**Product**
A floor-standing outdoor electrical cabinet for 19-inch network and control equipment.

**Who needs it and why**
Network and utility installers put equipment beside roads and buildings. They buy the cabinet empty and fit it out on site. Technicians then operate the equipment from its front and work on the wiring behind it, without taking anything out.

**What it must hold**
- At least 16 units of 19-inch equipment to IEC 60297, 130 kg in all.
- Equipment supported front and back, with 300 to 400 mm between the mounting faces.
- 200 W of heat in shade, with the inside at most 15 K above the outside air and no powered cooling. Hotter sites must be able to add cooling without cutting metal.

**Site**
- Stands on a concrete pad 800 mm square. Nothing overhangs the pad when the cabinet is shut.
- At most 1,250 mm high and 75 kg empty.
- Held by the site's M12 anchors, which must be reachable after the cables are in.
- Cables come up from below through two glands each of M20, M25 and M32. Unused entries stay closed.
- The site's earth lead ends in an M6 ring terminal. All touchable metal must be bonded to it.

**Weather and security**
- IP33, rain and wind, all year.
- A door opens at least 100° and stays open against 80 N at its free edge, either way.
- Any door locks with a key, and comes off for fitting-out.

**Business**
- 2,000 a year, built in batches.
- Middle price: cost matters, but leaks and call-outs cost more.
- The maker is a sheet-metal shop. There is tooling money for small repeat parts, but none for press tools the size of a panel.

The designer's answer:

**What the brief asks of the structure**

130 kg is 1,275 N; I design the rack for 1,500 N. The worst case is all of it on the front pair of uprights: four bolts at 375 N each. For the open door I take 100 N at the free edge, 587 mm from the hinge axis, which is 59 Nm. Rain must be led away even where it gets past the first edge.

**1. A 600 mm square body with two like doors**

A 19-inch panel is 482.6 mm wide, so the opening is 510 mm. A 45 mm jamb each side makes 600 mm. The wiring side could have a lift-off panel, but someone must then put down a sheet of 596 by 945 mm in the wind. A second door repeats parts already being made. The body is the same when turned half round, so walls and doors each need one design.

**2. Thin skin, thicker steel where loads enter**

The shell is 1.2 mm galvanised steel, powder coated. Walls, doors and roof come to about 3.3 m². In 1.9 mm sheet they would add 3.3 × 0.69 × 7.85 = 18 kg and take the cabinet past 80 kg. The 1.9 mm sheet is kept for rack rails, uprights, door frames, base channels and the gland plate.

**3. A gabled roof that drips clear of the doors**

A single slope from front to rear would also fit under 1,250 mm, but it drops all its water in front of one door. Two slopes of 8.5° share it. The eaves stand 32.5 mm beyond the door faces. Skirts and gable edges hang 10 mm below the body's top, so the roof joint lies up behind a drip edge.

**4. A gutter round each opening, with the seal on its lip**

Spray will get behind a door edge that stands 5 mm off the body. Jamb, sill and header therefore fold into a U-shaped gutter, 18 mm wide inside, which drains below the door. The seal is a 6 mm rubber lip, bent by 1.8 mm against the gutter's lip. A 10 mm foam strip at even 0.03 MPa would push with 300 N a metre, about 850 N round the door, roughly half of it on one lock. The bending lip should need about 16 N a metre (an estimate to be tested), which leaves some 25 N on the lock.

**5. Hinges inside the door's folded edge**

Outside hinges would stand in the weather. Here the pin axis lies 7.8 mm from the inner faces of the door's skin and edge. The edge's rear corner swings on a 14.2 mm radius and clears the body by 1.8 mm. A steel hook reaches round that edge to hold the pin. The upper pin is 3 mm longer than the lower, so it is found first when the door is hung. The door needs 10 mm of lift and has 15 mm under the eave.

**6. A stay that stops and holds the door**

A stop at the hinge would have a lever of 14 mm at most: 59 Nm / 0.014 m = 4 kN. A 345 mm link, from a post on the floor to a slot in the door's lower rail, acts 91 mm from the axis, so it carries 650 N. The slot ends at 112°. There a peg under the link drops into a hole in the rail and holds the door until the link is lifted. The link is 30 by 3.4 mm and buckles at about 1.7 kN (π² × 210,000 × 100 / 345²).

**7. One quarter-turn lock per door**

A bought key lock sits at mid-height. Its cam laps the jamb by 10 mm. A bent ramp on the cam draws the door in by up to 2.8 mm, more than the seal's 1.8 mm. Two nuts on the spindle set the squeeze.

**8. Air in low, out under the eaves**

Each side wall has 12 louvres, hoods open downward, with about 3,300 mm² of free mouth. Behind them a screen with 2 mm slots leaves about 4,200 mm² open, so the louvres stay the narrowest place. Air rises through two 96 mm holes in the deck and leaves down through slotted soffits. Rims 4 mm high and a baffle keep drips out of the holes. M4 threads on a 105 mm square take 120 mm fans on hotter sites.

**9. Uprights on punched rails**

Fixed uprights can't suit several equipment depths. Four depth rails, welded across the walls' folded edges, have tapped M6 collars at 25 mm steps. The mounting faces can stand 250 to 450 mm apart. With one 375 N bolt at the worst hole, a rail bends at 50 Nm; 50,000 / 1,410 mm³ = 35 MPa.

**10. Floor and base**

The floor stands 90 mm above the pad. A gasketed gland plate in its middle has six plugged holes. Two base channels carry the anchor holes, each under a plugged 35 mm hole in the floor, outside the cable area. They lie 488 mm apart from front to rear. At 320 mm an upright would stand partly over each access hole with the mounting faces 300 or 350 mm apart. At 488 mm the access holes begin 244 − 17.5 = 226.5 mm from the middle, clear of the uprights, which reach 225 mm at most.

**Making**

- Side walls, deck, soffits, depth rails, uprights, screens and gland plate: turret punch and, where folded, press brake. Louvres, collars and rims are formed with small tools and stay clear of the bends.
- Doors, roof, gables, sills, headers, floor, baffle, base channels and door frames: laser and brake, with one inside radius per thickness.
- Hinge hooks, 8,000 a year: a small progressive die.
- Pins and posts: turned from stainless bar.
- Gland gasket: foam, cut with a steel-rule die.
- Cams, stays, lugs, pads and strikers: laser. The lugs' bush seats are drilled, because a press fit needs a truer hole.
- Body, roof and doors are welded in jigs, then powder coated, with threads, earth points, the lock nuts' seats, the lugs' bush seats, strikers and the journals of pins and posts masked.
- Bought: locks, lip seal, acetal hinge bushes, clips, grommets, studs, earth terminals and fasteners.

**Assembly**

1. Fit studs, pads and posts to the floor pan.
2. Weld channels, rails, strikers, hooks and pins to the walls, and the baffle to the deck.
3. Jig floor, walls, deck, sills and headers; check the diagonals and weld.
4. Weld the roof and the doors. Coat body, roof and doors.
5. Bolt on the roof from inside with six M6 nuts; fit the screens.
6. Fit gland plate, plugs and uprights.
7. Fit seals, bushes, locks and stays to the doors. Hang the doors, clip the upper pins and posts, and set the cams.
8. Connect a strap from each door to the body and test earth continuity.

**Check against the brief**

| Target | Verdict |
|---|---|
| Within an 800 mm square, 1,250 mm high | Met: 715 × 640 × 1,115 mm |
| 75 kg empty | Met: 64 kg, plus about 1 kg of powder |
| 16 units | Met: 18; deep equipment over thick cables can cost the lowest two |
| 130 kg | To be tested; by the sum above a rail reaches 35 MPa |
| 300 to 400 mm between faces | Met: 250 to 450 mm |
| 200 W at 15 K | To be tested. Walls and doors: 2.4 m² × 5 W/m²K × 15 K = 180 W; the draught must carry the rest |
| Added cooling | Met: fan seats are ready |
| M12 anchors reachable | Met with the mounting faces at any spacing: the access holes begin 226.5 mm from the middle, and the uprights reach 225 mm at most |
| Glands, M6 earth | Met: two plugged holes each for M20, M25 and M32, and an M6 stud on the floor |
| All touchable metal bonded | To be tested; powder under the locks' nuts could insulate the lock heads, so the stiffener is masked there |
| IP33 | To be tested; vent and drain slots are 2 mm wide |
| Door opens 100° | Met: held at 110 to 112° |
| Holds against 80 N | To be tested; the door skin at the lower hinge should give first |
| Key lock, lift-off doors | Met |
| Middle price | Not costed |

**Trade-offs I accept, and one open point**

- Nothing damps a slamming door. A gust that throws it open can load the stay beyond the 650 N I took. This point is still open: the blow on the link and the lower hinge must be worked out before release, and a damper added if they can't take it.
- The welded hinges can't be adjusted, so the jigs must be right.
- There are no lifting eyes. The eaves' sheet edges can cut slings put through the door openings, so the manual forbids slings: with the doors off, four people carry the body by the openings' folded edges, at most 65 / 4 = 16 kg each.
- No fans or filters are fitted as sold.

design.py (build123d, millimetres) builds the pieces and their assembly, and ends with product, the parts list, where each made piece names the folder of its shop programs.

FILE: design.py
"""Outdoor rainproof floor cabinet: 19-inch, 18 units, two doors, gabled roof."""

from math import atan2, cos, degrees, radians, sin, sqrt, tan

from build123d import *


# Sheet: thickness and inside bend radius
T, R = 1.21, 1.5  # shell, 18 gauge
T2, R2 = 1.9, 2  # rails, stiffeners and base, 14 gauge
T3, R3 = 3.42, 6.5  # hinge lugs, stays and cams, 10 gauge
T4, R4 = 4.76, 9  # hinge hooks, which take the stay's pull, 3/16 inch
BEND = R + T

# Body
DEPTH, EAVE_Z = 600, 1037
WIDTH, DRIP = 600, 10  # the roof's drip edges hang so far below the body's top
BODY_H = EAVE_Z + DRIP
INNER_X, INNER_Y = DEPTH / 2 - T, WIDTH / 2 - T
LOUVRE_L, LOUVRE_W = 65, 14
LOUVRE_H = 6
LOUVRE_ROWS, LOUVRE_PITCH, LOUVRE_COLUMNS, LOWEST_LIP = 6, 25, 195, 168
VENT_Z = LOWEST_LIP + ((LOUVRE_ROWS - 1) * LOUVRE_PITCH + LOUVRE_W) / 2

# Doors
DOOR_H, DOOR_EDGE, DOOR_GAP, DOOR_BOTTOM = 945, 20, 5, 77
DOOR_W = WIDTH - 4
DOOR_X, DOOR_Z = DEPTH / 2 + DOOR_GAP + DOOR_EDGE, DOOR_BOTTOM + DOOR_H / 2
CORNER_GAP = 0.2  # before the corners are welded

# Door gasket: a lip seal of 60 Shore A, which bends and doesn't crush. At about 16 N a metre it leaves 25 N on the cam
GASKET_T, GASKET_W, GASKET_FOOT, GASKET_LIP, GASKET_ANGLE, SQUEEZE = 6, 10, 1, 1.5, 30, 0.3
GASKET_IN = 2  # inside the opening's edge: it is laid along the stiffeners' brims

# Door openings, each with a rain gutter all round
JAMB, LIP, DOOR_LAP, SILL_FOOT = 45, 11, 18, 25
OPEN_W, OPEN_H = WIDTH - 2 * JAMB, DOOR_H - 2 * DOOR_LAP
SILL_Z, HEADER_Z = DOOR_Z - OPEN_H / 2, DOOR_Z + OPEN_H / 2
GUTTER = DOOR_GAP + DOOR_EDGE - T - GASKET_T * (1 - SQUEEZE)

# Roof
ROOF_L, SKIRT, SLOPE = 715, 25, 8.5
ROOF_W = WIDTH + 40
GABLE_FLANGE, WEEP, SOFFIT_W, SOFFIT_LEG = 55, 1.5, 80, 10
ROOF_STUDS, ROOF_STUD_PITCH, ROOF_STUD_Y, ROOF_HOLE = 3, 250, 286, 9.5

# Air path
SLOT_L, SLOT_W = 20, 2  # keeps out a 2.5 mm probe (IP3X)
SOFFIT_GRID, SOFFIT_SLOTS_OUT = (6, 25, 80, 2), 9.5  # a grid is two pitches and two counts
FAN_SEATS, FAN_SCREWS = (0, 170, 1, 2), (105, 105, 2, 2)
FAN_HOLE, RIM_D, RIM_H, FAN_TAP, FAN_COLLAR = 96, 100, 4, 4, 1.3
BAFFLE_L, BAFFLE_W, BAFFLE_H, BAFFLE_BRIM = 340, 180, 30, 15
SCREEN_L, SCREEN_H, SCREEN_T = 320, 160, 0.91
SCREEN_GRID, SCREEN_STUDS = (23, 5, 3, 28), (286, 124, 2, 2)

# Deck, floor and base
PAN_EDGE, FLOOR_Z = 20, 90
DRAINS = (540, 440, 2, 2)  # slots like the screen's, clear of the anchor plugs
BASE_W, BASE_LEG, BASE_L = 90, 25, 548
ANCHOR_D, ANCHOR_PITCH, ACCESS_D = 14, 488, 35  # for the site's M12 anchors, each under a plugged hole for drill and socket, clear of the uprights
BASE_Y = INNER_Y - BASE_W / 2
ANCHORS = (ANCHOR_PITCH, 2 * BASE_Y, 2, 2)
ENTRY_X, ENTRY_Y, ENTRY_R, GLAND_RIM = 200, 360, 10, 25  # cable entry
GLAND_FOAM, FOAM_R, SPACER_D, SPACER_L, SPACER_HOLE = 3, 3, 10, 2, 11  # spacers set the gasket's squeeze
GLAND_HOLES, GLAND_PITCH = (20.5, 25.5, 32.5), 100  # two each for M20, M25 and M32 glands, plugged until used
EARTH_X = 235  # the site's earth stud on the floor
STRAP_X, STRAP_SAG = 255, 105  # each door's earth strap hangs from an upper depth rail, far above the sill

# Rack to IEC 60297 (19-inch)
UNITS, UNIT, RACK_COLUMNS, RACK_CLEAR = 18, 44.45, 465.1, 451.5  # 450 clear at least
CAGE_HOLE, CAGE_PITCH = 9.5, 15.875
UPRIGHT_L, UPRIGHT_LEG, UPRIGHT_HOLE = 810, 45, 25
RAIL_H, RAIL_LEG, RAIL_SPAN, RAIL_GAP = 40, 15, 650, 0.15
RAIL_TAP, RAIL_COLLAR, RAIL_PITCH, RAIL_HOLES, RAIL_ROW_X, RACK_BOLT_X = 6, 2, 25, 5, 150, 200
RAIL_Y = RACK_CLEAR / 2 + UPRIGHT_LEG

# Concealed lift-off hinges, level with the depth rails. The upper pin is the longer: it is found first, and takes a clip
HINGE_X, HINGE_Y, HOOK_BACK = 316, 289, 22.5
PIN_D, SHOULDER, JOURNAL_D, JOURNAL_L, LOWER_JOURNAL_L, TIP_D, TIP_L = 12, 1, 8, 10, 7, 5, 2.5
EYE_D, BEARING_BORE, BEARING_D, BEARING_L, THRUST_D, THRUST_T = 8.3, 8.2, 10, 4.5, 14, 1  # running fits
GROOVE_D, GROOVE_W, CLIP_T, CLIP_PLAY = 6, 0.8, 0.7, 0.5  # for DIN 6799 clips
LUG_TAIL, LUG_TIP = 19, 4
SEAT_D = BEARING_D - 0.1  # drilled: the bush is a press fit, and stays in its lug while the door is hung

# Wind stay: a link on a post, whose bush runs in the slot of the door's lower rail and stops at its end.
# A peg under the link rides on the rail and there drops into a hole, which holds the door open until the link is lifted
SWING, STAY_L, STAY_W = 112, 345, 30
PEG_D, PEG_BACK, PEG_WELD, CATCH_W, CATCH_PLAY = 16, 26, 6, 17, 3
POST_X, POST_Y, POST_D, POST_FOOT = 260, 115, 14, 12
PAD_W, PAD_L = 64, 100
BUSH_D, BUSH_L, TRACK_W, TRACK_IN, TRACK_END = 10, 6.5, 10.5, 28, -234
STAY_Z, TRACK_X = FLOOR_Z + T3 + POST_FOOT, DOOR_X - T - TRACK_IN
PIN_GROOVE, POST_GROOVE = BEARING_L + CLIP_PLAY, T3 + CLIP_PLAY

# Frame inside each door: two rails and two hat stiffeners
DOOR_RAIL_L, DOOR_RAIL_LEG, DOOR_RAIL_FLANGE = 490, 25, 52
HAT_CROWN, HAT_H, HAT_BRIM, LOCK_LAND = 40, 24, 15, 50
LOCK_HAT_Y, HINGE_HAT_Y = -183, 218
DOOR_RAIL_Z = STAY_Z - T3 - T2
HAT_L = 2 * (DOOR_Z - DOOR_RAIL_Z - DOOR_RAIL_LEG)

# Quarter-turn lock, 18 mm body, in the standard hole of 22.5 mm and 20.1 mm across flats
LOCK_HEAD_D, LOCK_HEAD_H = 34, 10
LOCK_Y, LOCK_HOLE, LOCK_FLATS, LAND_HOLE = -235, 22.5, 20.1, 24
COAT_ROOM = 0.2  # the hole is cut so much larger, and has the standard's sizes once it is coated
BARREL_D, BARREL_L, LOCK_L, PLUG_D, STEM_D = 22, 16, 18, 19, 13
SEAL_D, SEAL_T, SEAL_RECESS = 28, 1, 0.8
SPINDLE_D, SPINDLE_FLATS, SPINDLE_L, JAM_NUT_T = 10, 8, 25, 5  # two nuts set the cam 2 mm either way
GRIP = DOOR_X - INNER_X + T
CAM_W, CAM_REACH, CAM_PLAY, RAMP_W, RAMP_L, RAMP_ANGLE = 24, 30, 0.3, 14, 16, 10
STRIKER_L, STRIKER_W = 80, 30

# Fasteners
M5_CLEAR, M6_CLEAR, M5_STUD, STAY_HOLE, STUD_CLEAR = 6.5, 7, 5, 6.2, 8.5
STUD_FLANGE, TOOTHED_T, TERMINAL_T, TERMINAL_L = 0.8, 0.7, 1, 22

ON_Z = (Align.CENTER, Align.CENTER, Align.MIN)
UNDER_Z = (Align.CENTER, Align.CENTER, Align.MAX)
GLAND_STUDS = [*GridLocations(ENTRY_X + GLAND_RIM, (ENTRY_Y + GLAND_RIM) / 3, 2, 4), *GridLocations(0, ENTRY_Y + GLAND_RIM, 1, 2)]
GLAND_SEATS = {d: [Pos(x * GLAND_PITCH / 2, row * GLAND_PITCH) for x in (-1, 1)] for row, d in enumerate(GLAND_HOLES, -1)}


def slider(swing):
    """Where the stay's bush lies along the door (y, as if shut), and the stay's heading."""
    post = Vector(POST_X - HINGE_X, POST_Y - HINGE_Y).rotate(Axis.Z, -swing)
    across = TRACK_X - HINGE_X - post.X
    along = -sqrt(STAY_L**2 - across**2)
    return HINGE_Y + post.Y + along, swing + degrees(atan2(along, across))


def folded(corners, t=T, r=R):
    """Section of a bent sheet, from the corners of its middle line."""
    with BuildSketch() as section:
        with BuildLine():
            FilletPolyline(*corners, radius=r + t / 2)
        trace(line_width=t)
    return section.sketch


def channel(width, leg, t=T, r=R):
    """U section by its outside sizes: its back lies on the x axis."""
    x = (width - t) / 2
    return folded([(-x, leg), (-x, t / 2), (x, t / 2), (x, leg)], t, r)


def flatted(d, flats):
    with BuildSketch() as section:
        Circle(d / 2)
        Rectangle(flats, d, mode=Mode.INTERSECT)
    return section.sketch


def tray(length, width, edge):
    """Sheet with four edges folded up and its corners notched."""
    with BuildPart() as part:
        with BuildSketch(Plane.XZ):
            add(channel(length, edge))
        extrude(amount=width / 2 - BEND, both=True)
        with BuildSketch(Plane.YZ):
            add(channel(width, edge))
        extrude(amount=length / 2 - BEND, both=True)
    return part.part


def louvre():
    """Hood on z = 0, open toward -y."""
    with BuildPart() as part:
        with BuildSketch(Plane.YZ):
            Polygon((-LOUVRE_W / 2, 0), (LOUVRE_W / 2, 0), (-LOUVRE_W / 2, LOUVRE_H), align=None)
        extrude(amount=LOUVRE_L / 2, both=True)
        with BuildSketch(Plane.XZ):
            Trapezoid(LOUVRE_L, LOUVRE_H, 45, align=(Align.CENTER, Align.MIN))
        extrude(amount=LOUVRE_W, both=True, mode=Mode.INTERSECT)
    return part.part


def make_side_wall():
    """Outer face on y = 0; both upright edges fold into jamb, gutter and lip."""
    jamb, lip = (DEPTH - T) / 2, DEPTH / 2 + GUTTER - T / 2
    gutter = folded([(jamb, JAMB - LIP), (jamb, JAMB - T / 2), (lip, JAMB - T / 2), (lip, JAMB - LIP)])
    hood = louvre()
    with BuildPart() as part:
        with BuildSketch():
            add(channel(DEPTH, JAMB - BEND))
        extrude(amount=BODY_H)
        # Gutters beside the openings; their lips run on to those of sill and header
        with BuildSketch(Plane.XY.offset(SILL_Z)):
            add(gutter)
            mirror(about=Plane.YZ)
        extrude(amount=OPEN_H)
        with Locations((0, JAMB - (LIP + BEND) / 2, DOOR_Z)), GridLocations(2 * lip, 0, 2, 1):
            Box(T, LIP - BEND, OPEN_H + 2 * BEND)
        # Louvres
        for depth, mode in ((0, Mode.ADD), (T, Mode.SUBTRACT)):
            with Locations(Plane.XZ * Pos(0, VENT_Z, -depth)), GridLocations(LOUVRE_COLUMNS, LOUVRE_PITCH, 2, LOUVRE_ROWS):
                add(hood, mode=mode)
    return part.part


def cross_member(back):
    """Sill or header: face on x = 0, the opening's edge on z = 0, the gutter below it."""
    lip = GUTTER - T / 2
    with BuildPart() as part:
        with BuildSketch(Plane.XZ):
            add(folded([*back, (-T / 2, -T / 2), (lip, -T / 2), (lip, -LIP)]))
        extrude(amount=OPEN_W / 2 + BEND, both=True)
        # The lip runs on into the corners
        with Locations((lip, 0, -BEND)):
            Box(T, OPEN_W + 2 * LIP, LIP - BEND, align=UNDER_Z)
    return part.part


def make_sill():
    return cross_member([(-SILL_FOOT, T / 2 - SILL_Z), (-T / 2, T / 2 - SILL_Z)])


def make_header():
    return cross_member([(-T / 2, HEADER_Z - BODY_H)])


def make_deck():
    """Its top on z = 0. The air leaves through two fan seats, whose raised rims keep water on the deck out of them."""
    with BuildPart() as part:
        add(tray(2 * INNER_X, 2 * INNER_Y, PAN_EDGE))
        with GridLocations(*FAN_SEATS):
            for depth, mode in ((0, Mode.ADD), (T, Mode.SUBTRACT)):
                with Locations((0, 0, depth)):
                    Cone(RIM_D / 2, RIM_D / 2 + RIM_H, RIM_H, align=UNDER_Z, mode=mode)
            Hole(FAN_HOLE / 2)
            with GridLocations(*FAN_SCREWS):
                Cylinder((FAN_TAP + T) / 2, FAN_COLLAR, align=UNDER_Z)
                Hole(FAN_TAP / 2)
        with GridLocations(ROOF_STUD_PITCH, 2 * ROOF_STUD_Y, ROOF_STUDS, 2):
            Hole(ROOF_HOLE / 2)
    return part.part


def make_baffle():
    """Covers the fan seats against drips from the roof; it is open toward both eaves."""
    y, top = (BAFFLE_L - T) / 2, BAFFLE_H - T / 2
    with BuildPart() as part:
        with BuildSketch(Plane.YZ):
            add(folded([(-y - BAFFLE_BRIM, T / 2), (-y, T / 2), (-y, top), (y, top), (y, T / 2), (y + BAFFLE_BRIM, T / 2)]))
        extrude(amount=BAFFLE_W / 2, both=True)
    return part.part


def make_floor_pan():
    with BuildPart() as part:
        add(tray(2 * INNER_X, 2 * INNER_Y, PAN_EDGE))
        with BuildSketch():
            RectangleRounded(ENTRY_X, ENTRY_Y, ENTRY_R)
            with Locations(*GLAND_STUDS):
                Circle(M5_STUD / 2)
            with GridLocations(*DRAINS):
                SlotOverall(SLOT_L, SLOT_W)
            with GridLocations(*ANCHORS):
                Circle(ACCESS_D / 2)
        extrude(amount=T, mode=Mode.SUBTRACT)
    return part.part


def make_base_channel():
    with BuildPart() as part:
        with BuildSketch(Plane.YZ):
            add(channel(BASE_W, BASE_LEG, T2, R2))
        extrude(amount=BASE_L / 2, both=True)
        with GridLocations(ANCHOR_PITCH, 0, 2, 1):
            Hole(ANCHOR_D / 2)
    return part.part


def make_depth_rail():
    """Two rows of tapped collars take the uprights' bolts, at a choice of depths."""
    with BuildPart() as part:
        with BuildSketch(Plane.YZ):
            add(channel(RAIL_H, RAIL_LEG, T2, R2))
        extrude(amount=INNER_X - RAIL_GAP, both=True)
        with GridLocations(2 * RAIL_ROW_X, 0, 2, 1), GridLocations(RAIL_PITCH, 0, RAIL_HOLES, 1):
            Cylinder((RAIL_TAP + T2) / 2, T2 + RAIL_COLLAR, align=ON_Z)
            Hole(RAIL_TAP / 2)
    return part.part


def make_upright():
    """Angle along x: the panel face lies on z = 0, the bolted leg on y = 0."""
    with BuildPart() as part:
        with BuildSketch(Plane.YZ):
            add(folded([(T2 / 2, UPRIGHT_LEG), (T2 / 2, T2 / 2), (UPRIGHT_LEG, T2 / 2)], T2, R2))
        extrude(amount=UPRIGHT_L / 2, both=True)
        with BuildSketch():
            with Locations((0, RAIL_Y - RACK_COLUMNS / 2)), GridLocations(UNIT, 0, UNITS, 1), GridLocations(CAGE_PITCH, 0, 3, 1):
                Rectangle(CAGE_HOLE, CAGE_HOLE)
        extrude(amount=T2, mode=Mode.SUBTRACT)
        with Locations(Plane.XZ * Pos(0, UPRIGHT_HOLE)), GridLocations(RAIL_SPAN, 0, 2, 1):
            Hole(M6_CLEAR / 2)
    return part.part


def make_screen():
    with BuildPart() as part:
        with BuildSketch():
            Rectangle(SCREEN_L, SCREEN_H)
            with GridLocations(LOUVRE_COLUMNS, 0, 2, 1), GridLocations(*SCREEN_GRID):
                SlotOverall(SLOT_L, SLOT_W, mode=Mode.SUBTRACT)
            with GridLocations(*SCREEN_STUDS):
                Circle(STUD_CLEAR / 2, mode=Mode.SUBTRACT)
        extrude(amount=SCREEN_T)
    return part.part


def make_gland_plate():
    with BuildPart() as part:
        Box(ENTRY_X + 2 * GLAND_RIM, ENTRY_Y + 2 * GLAND_RIM, T2, align=ON_Z)
        with Locations(*GLAND_STUDS):
            Hole(M5_CLEAR / 2)
        for d, seats in GLAND_SEATS.items():
            with Locations(*seats):
                Hole(d / 2)
    return part.part


def make_gland_gasket():
    with BuildPart() as part:
        with BuildSketch():
            RectangleRounded(ENTRY_X + 2 * GLAND_RIM, ENTRY_Y + 2 * GLAND_RIM, FOAM_R)
            RectangleRounded(ENTRY_X, ENTRY_Y, ENTRY_R, mode=Mode.SUBTRACT)
            with Locations(*GLAND_STUDS):
                Circle(SPACER_HOLE / 2, mode=Mode.SUBTRACT)
        extrude(amount=GLAND_FOAM)
    return part.part


def roof_line(inset):
    """Skirts and slopes, so far inside the roof's outer face."""
    x = ROOF_L / 2 - inset
    ridge = SKIRT + ROOF_L / 2 * tan(radians(SLOPE)) - inset / cos(radians(SLOPE))
    eave = ridge - x * tan(radians(SLOPE))
    return [(x, 0), (x, eave), (0, ridge), (-x, eave), (-x, 0)]


def make_roof():
    with BuildPart() as part:
        with BuildSketch(Plane.XZ):
            add(folded(roof_line(T / 2)))
        extrude(amount=ROOF_W / 2, both=True)
    return part.part


def make_gable():
    """Outer face on y = 0; it fills the roof's end. From a drip edge its foot folds back up to the flange that sits on the deck."""
    ridge, flange = roof_line(0)[2][1], DRIP + T / 2
    nose = BEND - (R + T / 2) / tan(radians(45 / 2))
    with BuildPart() as part:
        # The fold ends short of the skirts, so that it drains
        with BuildSketch(Plane.YZ):
            add(folded([(T / 2, ridge), (T / 2, nose), (T / 2 + flange - nose, flange), (GABLE_FLANGE, flange)]))
        extrude(amount=ROOF_L / 2 - T - WEEP, both=True)
        with Locations((0, T / 2, BEND)):
            Box(ROOF_L, T, ridge, align=ON_Z)
        with BuildSketch(Plane.XZ) as outline:
            Polygon(*roof_line(T), align=None)
            fillet(outline.vertices().group_by(Axis.Y)[1], R)
        extrude(amount=-GABLE_FLANGE, mode=Mode.INTERSECT)
    return part.part


def make_soffit():
    """Closes the eave between the gables' flanges; its inner leg keeps spray off the deck."""
    with BuildPart() as part:
        with BuildSketch(Plane.YZ):
            add(channel(SOFFIT_W, SOFFIT_LEG))
        extrude(amount=ROOF_W / 2 - GABLE_FLANGE, both=True)
        with BuildSketch():
            with Locations((0, SOFFIT_SLOTS_OUT)), GridLocations(*SOFFIT_GRID):
                SlotOverall(SLOT_L, SLOT_W, rotation=90)
        extrude(amount=T, mode=Mode.SUBTRACT)
    return part.part


def make_door():
    """Outer face on z = 0, height along x."""
    with BuildPart() as part:
        add(tray(DOOR_H, DOOR_W, DOOR_EDGE))
        # The edges run on to close the corners
        with BuildSketch(Plane.XY.offset(BEND)):
            with GridLocations(0, DOOR_W - T, 1, 2):
                Rectangle(DOOR_H - 2 * (T + CORNER_GAP), T)
            with GridLocations(DOOR_H - T, 0, 2, 1):
                Rectangle(T, DOOR_W - 2 * (T + CORNER_GAP))
        extrude(amount=DOOR_EDGE - BEND)
        with BuildSketch(), Locations((0, LOCK_Y)):
            add(flatted(LOCK_HOLE + COAT_ROOM, LOCK_FLATS + COAT_ROOM))
        extrude(amount=T, mode=Mode.SUBTRACT)
    return part.part


def hat(land):
    """Hat section along x, its brims on z = 0; the one toward -y is as wide as land."""
    y, top = (HAT_CROWN - T2) / 2, HAT_H - T2 / 2
    corners = [(-HAT_CROWN / 2 - land, T2 / 2), (-y, T2 / 2), (-y, top), (y, top), (y, T2 / 2), (HAT_CROWN / 2 + HAT_BRIM, T2 / 2)]
    with BuildPart() as part:
        with BuildSketch(Plane.YZ):
            add(folded(corners, T2, R2))
        extrude(amount=HAT_L / 2, both=True)
    return part.part


def make_hinge_stiffener():
    return hat(HAT_BRIM)


def make_lock_stiffener():
    """Its wide brim doubles the door under the lock's nut."""
    with BuildPart() as part:
        add(hat(LOCK_LAND))
        with Locations((0, LOCK_Y - LOCK_HAT_Y)):
            Hole(LAND_HOLE / 2)
    return part.part


def make_door_rail():
    """Angle along y, its leg on the door at z = 0. The upper rail's slot and catch stay empty."""
    bush, heading = slider(SWING)
    stop, slant = bush - (TRACK_W - BUSH_D) / 2, radians(heading - SWING)
    with BuildPart() as part:
        with BuildSketch(Plane.XZ):
            add(folded([(DOOR_RAIL_LEG, T2 / 2), (T2 / 2, T2 / 2), (T2 / 2, DOOR_RAIL_FLANGE)], T2, R2))
        extrude(amount=DOOR_RAIL_L / 2, both=True)
        fillet(part.edges().filter_by(Axis.X).group_by(Axis.Z)[-1], 5)
        with BuildSketch(Plane.YZ):
            with Locations(((stop + TRACK_END) / 2, TRACK_IN)):
                SlotCenterToCenter(stop - TRACK_END, TRACK_W)
            # The catch for the stay's peg
            with Locations((bush - PEG_BACK * sin(slant) - CATCH_PLAY / 2, TRACK_IN + PEG_BACK * cos(slant))):
                SlotCenterToCenter(CATCH_PLAY, CATCH_W)
        extrude(amount=T2, mode=Mode.SUBTRACT)
    return part.part


def make_hinge_hook():
    """Stands on the jamb between the gutter and a depth rail's end, and reaches round the door's edge to the pin on z."""
    with BuildPart() as part:
        with BuildSketch():
            add(folded([(DEPTH / 2 - HINGE_X, -HOOK_BACK), (T4 / 2, -HOOK_BACK), (T4 / 2, -PIN_D / 2)], T4, R4))
        extrude(amount=RAIL_H / 2, both=True)
    return part.part


def make_hinge_lug():
    """Gusset in the corner between the door's face and its edge, with the eye about z."""
    face, edge = DOOR_X - T - HINGE_X, DOOR_W / 2 - T - HINGE_Y
    with BuildPart() as part:
        with BuildSketch() as outline:
            Polygon((face, edge), (-face, edge), (-face, -JOURNAL_D / 2), (face - LUG_TIP, -LUG_TAIL), (face, -LUG_TAIL), align=None)
            fillet(outline.vertices().sort_by_distance((face, edge))[0], R)
            Circle(SEAT_D / 2, mode=Mode.SUBTRACT)
        extrude(amount=T3)
    return part.part


def pivot(d, length, journal, groove=None):
    """A body below z = 0, whose shoulder carries an eye; above it the journal, with a tapered tip and a clip's groove."""
    with BuildPart() as part:
        Cylinder(d / 2, length, align=UNDER_Z)
        Cylinder(JOURNAL_D / 2, journal - TIP_L, align=ON_Z)
        with Locations((0, 0, journal)):
            Cone(JOURNAL_D / 2, TIP_D / 2, TIP_L, align=UNDER_Z)
        if groove:
            with Locations((0, 0, groove)):
                add(ring(GROOVE_D, d, GROOVE_W), mode=Mode.SUBTRACT)
    return part.part


def make_hinge_pin():
    return pivot(PIN_D, RAIL_H + SHOULDER, JOURNAL_L, PIN_GROOVE)

def make_lower_hinge_pin():
    return pivot(PIN_D, RAIL_H + SHOULDER, LOWER_JOURNAL_L)


def make_stay_post():
    return pivot(POST_D, POST_FOOT, JOURNAL_L, POST_GROOVE)


def make_stay_pad():
    with BuildPart() as part:
        with BuildSketch():
            RectangleRounded(PAD_W, PAD_L, 5)
        extrude(amount=T3)
    return part.part

def make_stay():
    with BuildPart() as part:
        with BuildSketch():
            with Locations((STAY_L / 2, 0)):
                SlotCenterToCenter(STAY_L, STAY_W)
            Circle(EYE_D / 2, mode=Mode.SUBTRACT)
            with Locations((STAY_L, 0)):
                Circle(STAY_HOLE / 2, mode=Mode.SUBTRACT)
        extrude(amount=T3)
    return part.part


def make_stay_peg():
    """Plug welded to the stay through its hole, so that its rim stays square."""
    return ring(PEG_WELD, PEG_D, T3)


def make_striker():
    with BuildPart() as part:
        with BuildSketch():
            RectangleRounded(STRIKER_L, STRIKER_W, 2)
        extrude(amount=T)
    return part.part


def make_cam():
    """Bears with z = 0 on the striker; the ramp on its leading edge draws the door in."""
    angle = radians(RAMP_ANGLE)
    root = (R3 + T3 / 2) * tan(angle / 2)
    with BuildPart() as part:
        with BuildSketch() as outline:
            Circle(CAM_W / 2)
            Rectangle(CAM_W / 2, CAM_REACH, align=(Align.MIN, Align.MAX))
            fillet(outline.vertices().sort_by_distance((CAM_W / 2, -CAM_REACH))[0], 3)
        extrude(amount=-T3)
        with BuildSketch():
            add(flatted(SPINDLE_D + CAM_PLAY, SPINDLE_FLATS + CAM_PLAY))
        extrude(amount=-T3, mode=Mode.SUBTRACT)
        with BuildSketch(Plane.XZ.offset(CAM_REACH)), Locations((0, -T3 / 2)):
            add(folded([(root, 0), (-root, 0), (-root - RAMP_L * cos(angle), -RAMP_L * sin(angle))], T3, R3))
        extrude(amount=-RAMP_W)
    return part.part


# Bought parts


def make_door_gasket():
    """A foot on the door, and a lip that leans toward the weather; drawn free. Its mitres are glued."""
    lean = radians(GASKET_ANGLE)
    tip = Vector((GASKET_T - GASKET_FOOT) / tan(lean), GASKET_T)
    with BuildPart() as part:
        with BuildSketch(Plane.YZ), Locations((OPEN_W / 2 - GASKET_IN, 0)):
            Polygon((0, 0), (GASKET_W, 0), (GASKET_W, GASKET_FOOT), (GASKET_LIP / sin(lean), GASKET_FOOT),
                    tip + Vector(sin(lean), -cos(lean)) * GASKET_LIP, tip, (0, GASKET_FOOT), align=None)
        sweep(path=Wire.make_rect(OPEN_H - 2 * GASKET_IN, OPEN_W - 2 * GASKET_IN), transition=Transition.RIGHT)
    return part.part


def make_lock_housing():
    """Axis z, the door's face on z = 0."""
    with BuildPart() as part:
        Cylinder(LOCK_HEAD_D / 2, LOCK_HEAD_H, align=ON_Z)
        fillet(part.edges().sort_by(Axis.Z)[-1], 2)
        Cylinder(SEAL_D / 2 + 1.5, SEAL_RECESS, align=ON_Z, mode=Mode.SUBTRACT)
        with BuildSketch(Plane.XY.offset(SEAL_RECESS)):
            add(flatted(BARREL_D, LOCK_FLATS - 0.2))
        extrude(amount=-BARREL_L - SEAL_RECESS)
        with Locations((0, 0, LOCK_HEAD_H)):
            CounterBoreHole(STEM_D / 2 + 0.05, PLUG_D / 2 + 0.1, 3)
        # Quarter-turn recess for the plug's lug
        with Locations((0, 0, -BARREL_L)):
            Cylinder(PLUG_D / 2 - 0.8, 2.2, arc_size=120, align=(Align.NONE, Align.NONE, Align.MIN), mode=Mode.SUBTRACT)
    return part.part


def make_lock_plug():
    with BuildPart() as part:
        with Locations((0, 0, LOCK_HEAD_H)):
            Cylinder(PLUG_D / 2, 3, align=UNDER_Z)
            Cylinder(STEM_D / 2, LOCK_HEAD_H + LOCK_L, align=UNDER_Z)
            Box(8, 2, 15, align=UNDER_Z, mode=Mode.SUBTRACT)  # keyway
        with Locations((0, 0, -LOCK_L)):
            Cylinder(PLUG_D / 2, LOCK_L - BARREL_L - 0.1, align=ON_Z)
            Cylinder(PLUG_D / 2 - 1, LOCK_L - BARREL_L + 2, arc_size=30, align=(Align.NONE, Align.NONE, Align.MIN))
        with BuildSketch(Plane.XY.offset(-LOCK_L)):
            add(flatted(SPINDLE_D, SPINDLE_FLATS))
        extrude(amount=-SPINDLE_L)
    return part.part


def ring(bore, outside, thickness):
    with BuildPart() as part:
        Cylinder(outside / 2, thickness, align=ON_Z)
        Hole(bore / 2)
    return part.part


def make_nut(d, flats, height):
    with BuildPart() as part:
        with BuildSketch():
            RegularPolygon(flats / 2, 6, major_radius=False)
            Circle(d / 2, mode=Mode.SUBTRACT)
        extrude(amount=height)
    return part.part


def make_collared_nut(d, flats, height, collar_d, collar_from, collar_to):
    """A flange nut, or a nut with a nylon insert."""
    with BuildPart() as part:
        add(make_nut(d, flats, height))
        with Locations((0, 0, collar_from)):
            add(ring(d, collar_d, collar_to - collar_from))
    return part.part


def make_plug(d, grip):
    """Blind grommet for a hole of d: its flange lies on z = 0, its lip under the sheet."""
    with BuildPart() as part:
        Cylinder(d / 2 + 3, 2, align=ON_Z)
        Cylinder(d / 2, grip, align=UNDER_Z)
        with Locations((0, 0, -grip)):
            Cone(d / 2 - 1, d / 2 + 0.8, 3, align=UNDER_Z)
        Cylinder(d / 2 - 2.5, grip + 3, align=UNDER_Z, mode=Mode.SUBTRACT)
    return part.part


def make_hinge_bush():
    with BuildPart() as part:
        add(ring(BEARING_BORE, THRUST_D, THRUST_T))
        add(ring(BEARING_BORE, BEARING_D, BEARING_L))
    return part.part


def make_clip():
    """E-clip, open toward +x."""
    with BuildPart() as part:
        add(ring(GROOVE_D, 12, CLIP_T))
        Box(6, 5.3, CLIP_T, align=(Align.MIN, Align.CENTER, Align.MIN), mode=Mode.SUBTRACT)
    return part.part


def make_stay_bolt():
    with BuildPart() as part:
        Cylinder(8.5, 2, align=ON_Z)
        Cylinder(3, 20, align=UNDER_Z)
        with BuildSketch(Plane.XY.offset(2)):
            RegularPolygon(2, 6, major_radius=False)
        extrude(amount=-3, mode=Mode.SUBTRACT)
    return part.part


def make_bolt(d, length, flats, head):
    with BuildPart() as part:
        with BuildSketch():
            RegularPolygon(flats / 2, 6, major_radius=False)
        extrude(amount=head)
        Cylinder(d / 2, length, align=UNDER_Z)
    return part.part


def make_stud(d, length, flange=0):
    with BuildPart() as part:
        Cylinder(d / 2, length, align=ON_Z)
        if flange:
            Cylinder(flange / 2, STUD_FLANGE, align=ON_Z)
    return part.part


def make_ring_terminal():
    with BuildPart() as part:
        Cylinder(6, TERMINAL_T, align=ON_Z)
        Box(TERMINAL_L - 6, 5, TERMINAL_T, align=(Align.MIN, Align.CENTER, Align.MIN))
        with Locations((TERMINAL_L - 5, 0, 3)):
            Cylinder(3, 10, rotation=(0, 90, 0))
        Hole(3.2)
    return part.part


def up(z):
    return Pos(0, 0, z)


if __name__ == "__main__":
    # The cabinet is the same when turned half round: each place is given for one half
    def both(*places):
        return [Rot(0, 0, turn) * place for turn in (0, 180) for place in places]

    FLIP = Rot(180, 0, 0)
    LEVELS = (DOOR_Z - RAIL_SPAN / 2, DOOR_Z + RAIL_SPAN / 2)
    wall_inside = Pos(0, -INNER_Y, VENT_Z) * Rot(-90, 0, 0)
    door = Pos(DOOR_X, 0, DOOR_Z) * Rot(0, -90, 0)
    lock = Pos(DOOR_X, LOCK_Y, DOOR_Z) * Rot(0, 90, 0)
    pins = both(*[Pos(HINGE_X, HINGE_Y, z + RAIL_H / 2 + SHOULDER) for z in LEVELS])
    upper_pins, lower_pins = pins[1::2], pins[::2]
    stays = both(Pos(POST_X, POST_Y, STAY_Z) * Rot(0, 0, slider(0)[1]))
    sliders = [place * Pos(STAY_L, 0) for place in stays]
    uprights = both(*[up(DOOR_Z) * Rot(turn, 0, 0) * Pos(RACK_BOLT_X + UPRIGHT_HOLE, -RAIL_Y) * Rot(0, -90, 0) for turn in (0, 180)])
    rack_bolts = [place * Pos(x, T2, UPRIGHT_HOLE) * Rot(-90, 0, 90) for place in uprights for x in (-RAIL_SPAN / 2, RAIL_SPAN / 2)]
    roof_studs = both(*[Pos(0, -ROOF_STUD_Y, BODY_H) * FLIP * place for place in GridLocations(ROOF_STUD_PITCH, 0, ROOF_STUDS, 1)])
    screen_studs = both(*[wall_inside * place for place in GridLocations(*SCREEN_STUDS)])
    gland_studs = [up(FLOOR_Z) * place for place in GLAND_STUDS]
    strap_studs = both(door * Pos(RAIL_SPAN / 2, HINGE_HAT_Y, T + HAT_H) * Rot(0, 0, 180))
    strap_studs += both(Pos(STRAP_X, RAIL_Y, LEVELS[1]) * Rot(90, 0, -90))
    site_earth = Pos(EARTH_X, 0, FLOOR_Z)
    terminals = [place * up(STUD_FLANGE + TOOTHED_T) for place in strap_studs]
    earth_nuts = [place * up(TERMINAL_T) for place in terminals] + [site_earth * up(STUD_FLANGE + TOOTHED_T)]

    side_wall, sill, header, base_channel, depth_rail = make_side_wall(), make_sill(), make_header(), make_base_channel(), make_depth_rail()
    gable, soffit, upright, screen = make_gable(), make_soffit(), make_upright(), make_screen()
    door_tray, door_rail, door_gasket, cam = make_door(), make_door_rail(), make_door_gasket(), make_cam()
    hook, lug, hinge_bush, clip = make_hinge_hook(), make_hinge_lug(), make_hinge_bush(), make_clip()
    m5_nut, m6_nut = make_collared_nut(5, 8, 5, 11.8, 0, 1), make_collared_nut(6, 10, 6, 14.2, 0, 1.1)
    toothed_washer, weld_stud = ring(6.4, 11, TOOTHED_T), make_stud(6, 10, 7.5)
    small, middle, large = [[up(FLOOR_Z + SPACER_L + T2) * place * make_plug(d, T2) for place in seats] for d, seats in GLAND_SEATS.items()]

    assembly = Compound(children=[
        *[place * side_wall for place in both(Pos(0, -WIDTH / 2))],  # Side wall
        *[place * sill for place in both(Pos(DEPTH / 2, 0, SILL_Z))],  # Sill
        *[place * header for place in both(Pos(DEPTH / 2, 0, HEADER_Z) * FLIP)],  # Header
        up(BODY_H) * FLIP * make_deck(),  # Deck-1
        up(BODY_H) * make_baffle(),  # Baffle-1
        up(FLOOR_Z) * FLIP * make_floor_pan(),  # Floor pan-1
        *[place * base_channel for place in both(Pos(0, -BASE_Y))],  # Base channel
        *[place * depth_rail for place in both(*[Pos(0, -RAIL_Y, z) * Rot(90, 0, 0) for z in LEVELS])],  # Depth rail
        *[place * make_striker() for place in both(Pos(INNER_X, -(OPEN_W + STRIKER_W) / 2, DOOR_Z) * Rot(0, -90, 0))],  # Striker
        up(EAVE_Z) * make_roof(),  # Roof-1
        *[place * gable for place in both(Pos(0, -ROOF_W / 2, EAVE_Z))],  # Gable
        *[place * soffit for place in both(Pos((ROOF_L - SOFFIT_W) / 2 - T, 0, BODY_H) * Rot(0, 0, -90))],  # Soffit
        *[place * upright for place in uprights],  # Upright
        *[place * screen for place in both(wall_inside)],  # Screen
        up(FLOOR_Z) * make_gland_gasket(),  # Gland gasket-1
        up(FLOOR_Z + SPACER_L) * make_gland_plate(),  # Gland plate-1
        *[place * door_tray for place in both(door)],  # Door
        *[place * make_lock_stiffener() for place in both(door * Pos(0, LOCK_HAT_Y, T))],  # Lock stiffener
        *[place * make_hinge_stiffener() for place in both(door * Pos(0, HINGE_HAT_Y, T))],  # Hinge stiffener
        *[place * Pos(DOOR_RAIL_Z - DOOR_Z, 0, T) * door_rail for place in both(door, door * Rot(0, 0, 180))],  # Door rail
        *[place * door_gasket for place in both(door * up(T))],  # Door gasket
        *[place * up(-SHOULDER - RAIL_H / 2) * hook for place in pins],  # Hinge hook
        *[place * make_hinge_pin() for place in upper_pins],  # Hinge pin
        *[place * make_lower_hinge_pin() for place in lower_pins],  # Lower hinge pin
        *[place * up(THRUST_T) * lug for place in pins],  # Hinge lug
        *[place * hinge_bush for place in pins],  # Hinge bush
        *[place * up(PIN_GROOVE) * Rot(0, 0, 90) * clip for place in upper_pins],  # Hinge clip
        *[place * make_stay_pad() for place in both(Pos(INNER_X - PAD_W / 2, POST_Y, FLOOR_Z))],  # Stay pad
        *[place * make_stay_post() for place in stays],  # Stay post
        *[place * clip for place in both(Pos(POST_X, POST_Y, STAY_Z + POST_GROOVE))],  # Stay clip
        *[place * make_stay() for place in stays],  # Stay
        *[place * Pos(-PEG_BACK, 0, -T3) * make_stay_peg() for place in sliders],  # Stay peg
        *[place * up(-BUSH_L) * ring(STAY_HOLE, BUSH_D, BUSH_L) for place in sliders],  # Stay bush
        *[place * up(-BUSH_L) * FLIP * make_stay_bolt() for place in sliders],  # Stay bolt
        *[place * up(T3) * make_collared_nut(6, 10, 5.2, 9.4, 5.2, 7) for place in sliders],  # Stay nut
        *[place * make_lock_housing() for place in both(lock)],  # Lock housing
        *[place * make_lock_plug() for place in both(lock)],  # Lock plug
        *[place * ring(BARREL_D, SEAL_D, SEAL_T) for place in both(lock)],  # Lock seal
        *[place * make_nut(BARREL_D, 27, 5) for place in both(lock * up(-T - T2) * FLIP)],  # Lock nut
        *[place * make_nut(SPINDLE_D, 16, JAM_NUT_T) for place in both(lock * up(-GRIP))],  # Jam nut
        *[place * cam for place in both(lock * up(-GRIP))],  # Cam
        *[place * make_collared_nut(SPINDLE_D, 15, 10, 21.8, 0, 1.5) for place in both(lock * up(-GRIP - T3) * FLIP)],  # Cam nut
        *[place * weld_stud for place in roof_studs],  # Roof stud
        *[place * up(T) * m6_nut for place in roof_studs],  # Roof nut
        *[place * toothed_washer for place in rack_bolts],  # Rack washer
        *[place * up(TOOTHED_T) * make_bolt(6, 12, 10, 4) for place in rack_bolts],  # Rack bolt
        *[place * up(-T) * make_stud(5, 12) for place in gland_studs],  # Gland stud
        *[place * ring(5.3, SPACER_D, SPACER_L) for place in gland_studs],  # Gland spacer
        *[place * up(SPACER_L + T2) * m5_nut for place in gland_studs],  # Gland nut
        *small,  # Small plug
        *middle,  # Middle plug
        *large,  # Large plug
        *[up(FLOOR_Z) * place * make_plug(ACCESS_D, T) for place in GridLocations(*ANCHORS)],  # Anchor plug
        *[place * weld_stud for place in screen_studs],  # Screen stud
        *[place * up(SCREEN_T) * m6_nut for place in screen_studs],  # Screen nut
        *[place * make_stud(6, 12, 13) for place in [*strap_studs, site_earth]],  # Earth stud
        *[place * up(STUD_FLANGE) * toothed_washer for place in [*strap_studs, site_earth]],  # Earth washer
        *[place * make_ring_terminal() for place in terminals],  # Ring terminal
        *[place * m6_nut for place in earth_nuts],  # Earth nut
    ])

    def copies(piece, *numbers):
        return [f"{piece}-{n}" for n in numbers]

    def put(names, way, travel):
        return {"put": names, "from": way, "travel": travel}

    def put_inside(names, *moves):
        """Brought in through the front opening, then by these moves (given from its place outward)."""
        return {"put": names, "path": [*moves, [DEPTH, 0, 0]]}

    def made(material, finish, *names):
        return {name: {"folder": name.lower().replace(" ", "_"), "material": material, "finish": finish} for name in names}

    def bought(name, material="steel", finish="zinc steel"):
        return {"bought": name, "material": material, "finish": finish}

    def thread(male, d, pitch, start, end):
        return {"threads": [{"male": male, "d": d, "pitch": pitch, "from": [0, 0, start], "to": [0, 0, end]}]}

    GREY = "#d0d2d1 paint"
    LOCK = "keyed quarter-turn lock M22 with adjustable cam spindle M10, IP65"
    # Serrated nuts and toothed washers lock the threads, and earth roof, uprights, screens and gland plate
    M5_NUT = bought("serrated flange nut DIN 6923 M5") | thread(False, 5, 0.8, 0, 5)
    M6_NUT = bought("serrated flange nut DIN 6923 M6") | thread(False, 6, 1, 0, 6)
    TOOTHED = bought("toothed washer DIN 6798 A 6.4")
    WELD_STUD = bought("weld stud ISO 13918 PT M6x10") | thread(True, 6, 1, STUD_FLANGE, 10)
    CLIP = bought("DIN6799 6", "stainless spring steel 301", "stainless steel")
    EPDM = ("rubber EPDM", "black rubber")
    PLUGS = dict(zip(("Small plug", "Middle plug", "Large plug", "Anchor plug"), (*GLAND_HOLES, ACCESS_D)))
    pieces = {
        **made("galvanised steel DX51D", GREY, "Side wall", "Sill", "Header", "Deck", "Baffle", "Floor pan", "Base channel", "Depth rail",
               "Roof", "Gable", "Soffit", "Door", "Lock stiffener", "Hinge stiffener", "Door rail"),
        **made("structural steel S355", GREY, "Hinge hook", "Hinge lug", "Stay pad"),
        **made("structural steel S355", "zinc steel", "Cam", "Stay", "Stay peg"),
        **made("galvanised steel DX51D", "zinc steel", "Upright", "Screen", "Gland plate"),
        **made("stainless steel 304", "stainless steel", "Hinge pin", "Lower hinge pin", "Stay post", "Striker"),
        **made("foam", "black rubber", "Gland gasket"),  # self-adhesive EPDM foam
        "Door gasket": bought("self-adhesive lip seal 10 x 6, 2.9 m from the roll", *EPDM),
        "Hinge bush": bought("flanged plain bush 8 x 10 x 4.5", "acetal (POM)", "black plastic"), "Hinge clip": CLIP, "Stay clip": CLIP,
        "Lock housing": bought(LOCK, "zinc", "chrome") | thread(True, BARREL_D, 1.5, 0, -BARREL_L),
        "Lock plug": bought(LOCK, "steel", "chrome") | thread(True, SPINDLE_D, 1.5, -LOCK_L, -LOCK_L - SPINDLE_L),
        "Lock seal": bought("sealing washer 22 x 28 x 1, EPDM", *EPDM),
        "Lock nut": bought("lock nut M22x1.5") | thread(False, BARREL_D, 1.5, 0, 5),
        "Jam nut": {"bought": "ISO4035 M10"},
        "Cam nut": bought("serrated flange nut DIN 6923 M10") | thread(False, SPINDLE_D, 1.5, 0, 10),
        "Stay bolt": bought("flat-head socket bolt M6x20, head 17 x 2") | thread(True, 6, 1, 0, -20), "Stay nut": {"bought": "ISO7040 M6"},
        "Stay bush": bought("spacer sleeve 6.2 x 10 x 6.5", "stainless steel 304", "stainless steel"),
        "Roof stud": WELD_STUD, "Roof nut": M6_NUT,
        "Rack washer": TOOTHED, "Rack bolt": {"bought": "ISO4017 M6x12"},
        "Gland stud": {"bought": "STUD M5x12"}, "Gland spacer": bought("spacer sleeve 5.3 x 10 x 2"), "Gland nut": M5_NUT,
        **{name: bought(f"blind grommet for a {d} mm hole", *EPDM) for name, d in PLUGS.items()},
        "Screen stud": WELD_STUD, "Screen nut": M6_NUT,
        "Earth stud": bought("weld stud M6x12 with wide earthing flange") | thread(True, 6, 1, STUD_FLANGE, 12),
        "Earth washer": TOOTHED, "Ring terminal": bought("ring terminal M6, 6 mm2", "copper", "tin"), "Earth nut": M6_NUT,
    }
    pieces["Depth rail"]["threads"] = [{"male": False, "d": RAIL_TAP, "pitch": 1, "from": [x, 0, 0], "to": [x, 0, T2 + RAIL_COLLAR]}
                                       for x in (-RACK_BOLT_X, RACK_BOLT_X)]

    UP, DOWN, RIM = [0, 0, 1], [0, 0, -1], range(1, len(GLAND_STUDS) + 1)
    bodies, joints, stops, loops, cables = {"body": []}, [], [], [], []
    joins = [[stud, "Floor pan-1", "press"] for stud in copies("Gland stud", *RIM)] + [["Gland gasket-1", "Floor pan-1", "glue"]]
    joins += [[piece, "Floor pan-1", "weld"] for piece in ["Earth stud-5", *copies("Stay pad", 1, 2)]]
    joins += [["Baffle-1", "Deck-1", "weld"]]
    entry_plugs, anchor_plugs = [plug for name in [*PLUGS][:3] for plug in copies(name, 1, 2)], copies("Anchor plug", 1, 2, 3, 4)
    joins += [[plug, "Gland plate-1", "snap"] for plug in entry_plugs] + [[plug, "Floor pan-1", "snap"] for plug in anchor_plugs]
    walls, frames, gables, fittings, doors = [], [], [], [], []

    # Half 1 has the near wall (-y) and the front door (+x), which hangs on the far wall
    for n, s, side in ((1, 1, "front"), (2, -1, "rear")):
        def own(*names):
            return [f"{name}-{n}" for name in names]

        pair, three, four = (2 * n - 1, 2 * n), range(3 * n - 2, 3 * n + 1), range(4 * n - 3, 4 * n + 1)
        wall, panel, housing, plug, stay = own("Side wall", "Door", "Lock housing", "Lock plug", "Stay")
        on_this_wall = (5 - 2 * n, 6 - 2 * n)
        hooks, wall_studs = copies("Hinge hook", *on_this_wall), copies("Screen stud", *four)
        hats, rails, lugs = own("Lock stiffener", "Hinge stiffener"), copies("Door rail", *pair), copies("Hinge lug", *pair)
        bushes, striker = copies("Hinge bush", *pair), f"Striker-{n}"
        earth_set, cam_set = own("Earth washer", "Ring terminal", "Earth nut"), own("Jam nut", "Cam", "Cam nut")
        rail_stud, *rail_earth_set = [f"{name}-{5 - n}" for name in ("Earth stud", "Earth washer", "Ring terminal", "Earth nut")]
        inward, outward = [-s, 0, 0], [s, 0, 0]
        hinge = {"at": [s * HINGE_X, s * HINGE_Y, DOOR_Z], "axis": UP}

        bodies[f"{side} door"] = [panel, housing, *hats, *rails, *lugs, *bushes, *earth_set, *own("Earth stud", "Door gasket", "Lock seal", "Lock nut")]
        bodies[f"{side} lock"] = [plug, *cam_set]
        bodies[f"{side} stay"] = own("Stay", "Stay peg", "Stay bush", "Stay bolt", "Stay nut")
        joints += [
            {"name": f"{side} door", "type": "hinge", "on": "body", "moves": f"{side} door", **hinge, "range": [0, SWING],
             "after": {f"{side} lock": 90}, "holds_by": [f"Cam-{n}", striker]},
            {"name": f"{side} lock", "type": "hinge", "on": f"{side} door", "moves": f"{side} lock",
             "at": [s * DOOR_X, s * LOCK_Y, DOOR_Z], "axis": outward, "range": [0, 90], "holds_by": [housing, plug]},
            {"name": f"{side} stay", "type": "hinge", "on": "body", "moves": f"{side} stay",
             "at": stays[n - 1].position, "axis": UP}]  # its eye's play also lets it tilt 0.6 degrees into the catch
        loops += [{"between": [f"{side} door", f"{side} stay"], "type": "slot", "at": sliders[n - 1].position, "axis": UP, "along": [0, 1, 0]}]
        stops += [{"joint": f"{side} door", "at": SWING, "between": [f"Stay bush-{n}", rails[0]]},
                  {"joint": f"{side} lock", "at": 90, "between": [plug, housing]}]
        door_end, rail_end = [(terminals[k] * Pos(TERMINAL_L, 0, 3)).position for k in (n - 1, n + 1)]
        cables += [{"d": 4.5, "finish": "#7fae2b plastic", "through": [  # earth strap, 6 mm2, 250 long
            [f"{side} door", door_end, DOWN],
            ["body", (door_end + rail_end) / 2 - Vector(0, 0, STRAP_SAG), [-s, s, 0]],
            ["body", rail_end, UP]]}]

        # Laps are spot welded, butts and pins TIG welded, weld studs set by capacitor discharge.
        # The corners of gutters, doors and roof are welded watertight; the beads aren't drawn
        # Along the TIG seams the zinc is ground off, and made good with primer under the powder
        on_wall = [f"Base channel-{n}", *copies("Depth rail", *pair), striker, *hooks, *wall_studs]
        joins += [[piece, wall, "weld"] for piece in [*on_wall, "Floor pan-1", "Deck-1", *copies("Sill", 1, 2), *copies("Header", 1, 2)]]
        joins += [[f"Sill-{n}", "Floor pan-1", "weld"], [*own("Stay pad", "Sill"), "weld"], [f"Header-{n}", "Deck-1", "weld"]]
        joins += [[piece, "Roof-1", "weld"] for piece in own("Gable", "Soffit")]
        joins += [[piece, f"Gable-{n}", "weld"] for piece in [*copies("Soffit", 1, 2), *copies("Roof stud", *three)]]
        joins += [[piece, panel, "weld"] for piece in [*hats, *rails, *lugs]] + [[piece, rail, "weld"] for piece in hats for rail in rails]
        joins += [[pin, f"Hinge hook-{k}", "weld"] for pin, k in zip(own("Lower hinge pin", "Hinge pin"), pair)]
        joins += [[bush, lug, "press"] for bush, lug in zip(bushes, lugs)]
        joins += [[*own("Earth stud", "Hinge stiffener"), "weld"], [*own("Stay post", "Stay pad"), "weld"],
                  [rail_stud, f"Depth rail-{2 * n}", "weld"], [*own("Stay peg", "Stay"), "weld"], [*own("Door gasket", "Door"), "glue"]]

        walls += [{"group": f"wall {n}", "steps": [
            {"put": [wall]}, put(wall_studs, [0, s, 0], 60), put(hooks, [0, -s, 0], 60),
            put([f"Hinge pin-{3 - n}", f"Lower hinge pin-{3 - n}"], inward, 60),
            put([*own("Base channel"), *copies("Depth rail", *pair), striker], [0, s, 0], 100), put([rail_stud], [0, s, 0], 60)]},
            put([f"@wall {n}"], [0, -s, 0], 100)]
        frames += [put(own("Sill", "Header"), outward, 60)]
        gables += [{"group": f"gable {n}", "steps": [{"put": own("Gable")}, put(copies("Roof stud", *three), DOWN, 30)]},
                   put([f"@gable {n}"], DOWN, 100)]
        fittings += [
            put_inside(copies("Roof nut", *three), [0, 0, -60], [0, s * 100, 0]),
            put_inside(own("Screen"), [0, s * 11, 0], [0, 0, 150], [0, s * 150, 0]), put_inside(copies("Screen nut", *four), [0, s * 150, 0]),
            *[put_inside([piece], [0, s * 100, 0]) for piece in rail_earth_set]]
        # A door is hung open and unlocked; its stay is lifted over the post, and both clips are pushed on.
        doors += [{"group": f"{side} stay", "steps": [{"put": [stay]}, put(own("Stay peg"), DOWN, 30)]},
                  {"group": f"{side} door", "steps": [
                      {"put": [panel]}, put([*rails, *lugs], inward, 60), put(hats, inward, 60),
                      put(own("Earth stud"), inward, 60), put(own("Door gasket"), inward, 60), put(bushes, DOWN, 20),
                      put(own("Lock seal"), outward, 20), put([housing, plug], outward, 80),
                      *[put([piece], inward, 60) for piece in [*own("Lock nut"), *cam_set, *earth_set]],
                      *[{"put": [piece], "path": [[0, 0, lift], [-s * 80, 0, 0]]} for piece, lift in zip(
                          [*own("Stay bush"), f"@{side} stay", *own("Stay bolt", "Stay nut")], (10, 1, -25, 12))]]},
                  {"put": [f"@{side} door"], "turn": {**hinge, "angle": 90}, "path": [[0, 0, JOURNAL_L + 1], [0, s * 100, 0]]},
                  put(own("Hinge clip"), [0, -s, 0], 12), put(own("Stay clip"), inward, 12)]

    # Body, roof and doors are coated after their last weld; the roof goes on after that
    order = [
        {"put": ["Floor pan-1"]}, put(copies("Gland stud", *RIM), DOWN, 40),
        put(["Earth stud-5", *copies("Stay pad", 1, 2)], UP, 40), put(copies("Stay post", 1, 2), UP, 40),
        *walls, {"group": "deck", "steps": [{"put": ["Deck-1"]}, put(["Baffle-1"], UP, 40)]}, put(["@deck"], UP, 40), *frames,
        {"group": "roof", "steps": [{"put": ["Roof-1"]}, *gables, put(copies("Soffit", 1, 2), DOWN, 40)]}, put(["@roof"], UP, 100),
        *fittings,
        *[put_inside(names, [0, 0, 40]) for names in (
            ["Gland gasket-1"], copies("Gland spacer", *RIM), ["Gland plate-1"], copies("Gland nut", *RIM), entry_plugs,
            ["Earth washer-5"], ["Earth nut-5"])],
        *[put_inside(anchor_plugs[k::2], [0, 0, 30], [0, 120 * y, 0]) for k, y in enumerate((1, -1))],
        *[put_inside(names, [0, 100 * y, 0]) for k, y in enumerate((1, -1, -1, 1), 1) for names in (
            [f"Upright-{k}"], copies("Rack washer", 2 * k - 1, 2 * k), copies("Rack bolt", 2 * k - 1, 2 * k))],
        *doors]

    product = {"name": "Outdoor rainproof floor cabinet", "yearly": 2000, "pieces": pieces, "bodies": bodies, "joins": joins,
               "joints": joints, "loops": loops, "stops": stops, "cables": cables, "order": order,
               "show": [{"move": {"front lock": 90, "rear lock": 90}, "seconds": 0.8},
                        {"move": {"front door": SWING, "rear door": SWING}, "seconds": 2.2},
                        {"move": {"front door": 0, "rear door": 0}, "seconds": 2.2},
                        {"move": {"front lock": 0, "rear lock": 0}, "seconds": 0.8}],
               "carries": [{"on": copies("Upright", 1, 2, 3, 4), "newtons": 1500}],
               "spec": {"ip": 33, "size": [ROOF_L, ROOF_W, 1115], "grams": 64000, "mates": [["Earth stud-5", "M6"]],
                        "loads": [{"joint": "front door", "newtons": 100}]}}  # a hand or a gust against the stay; the rear door is the same
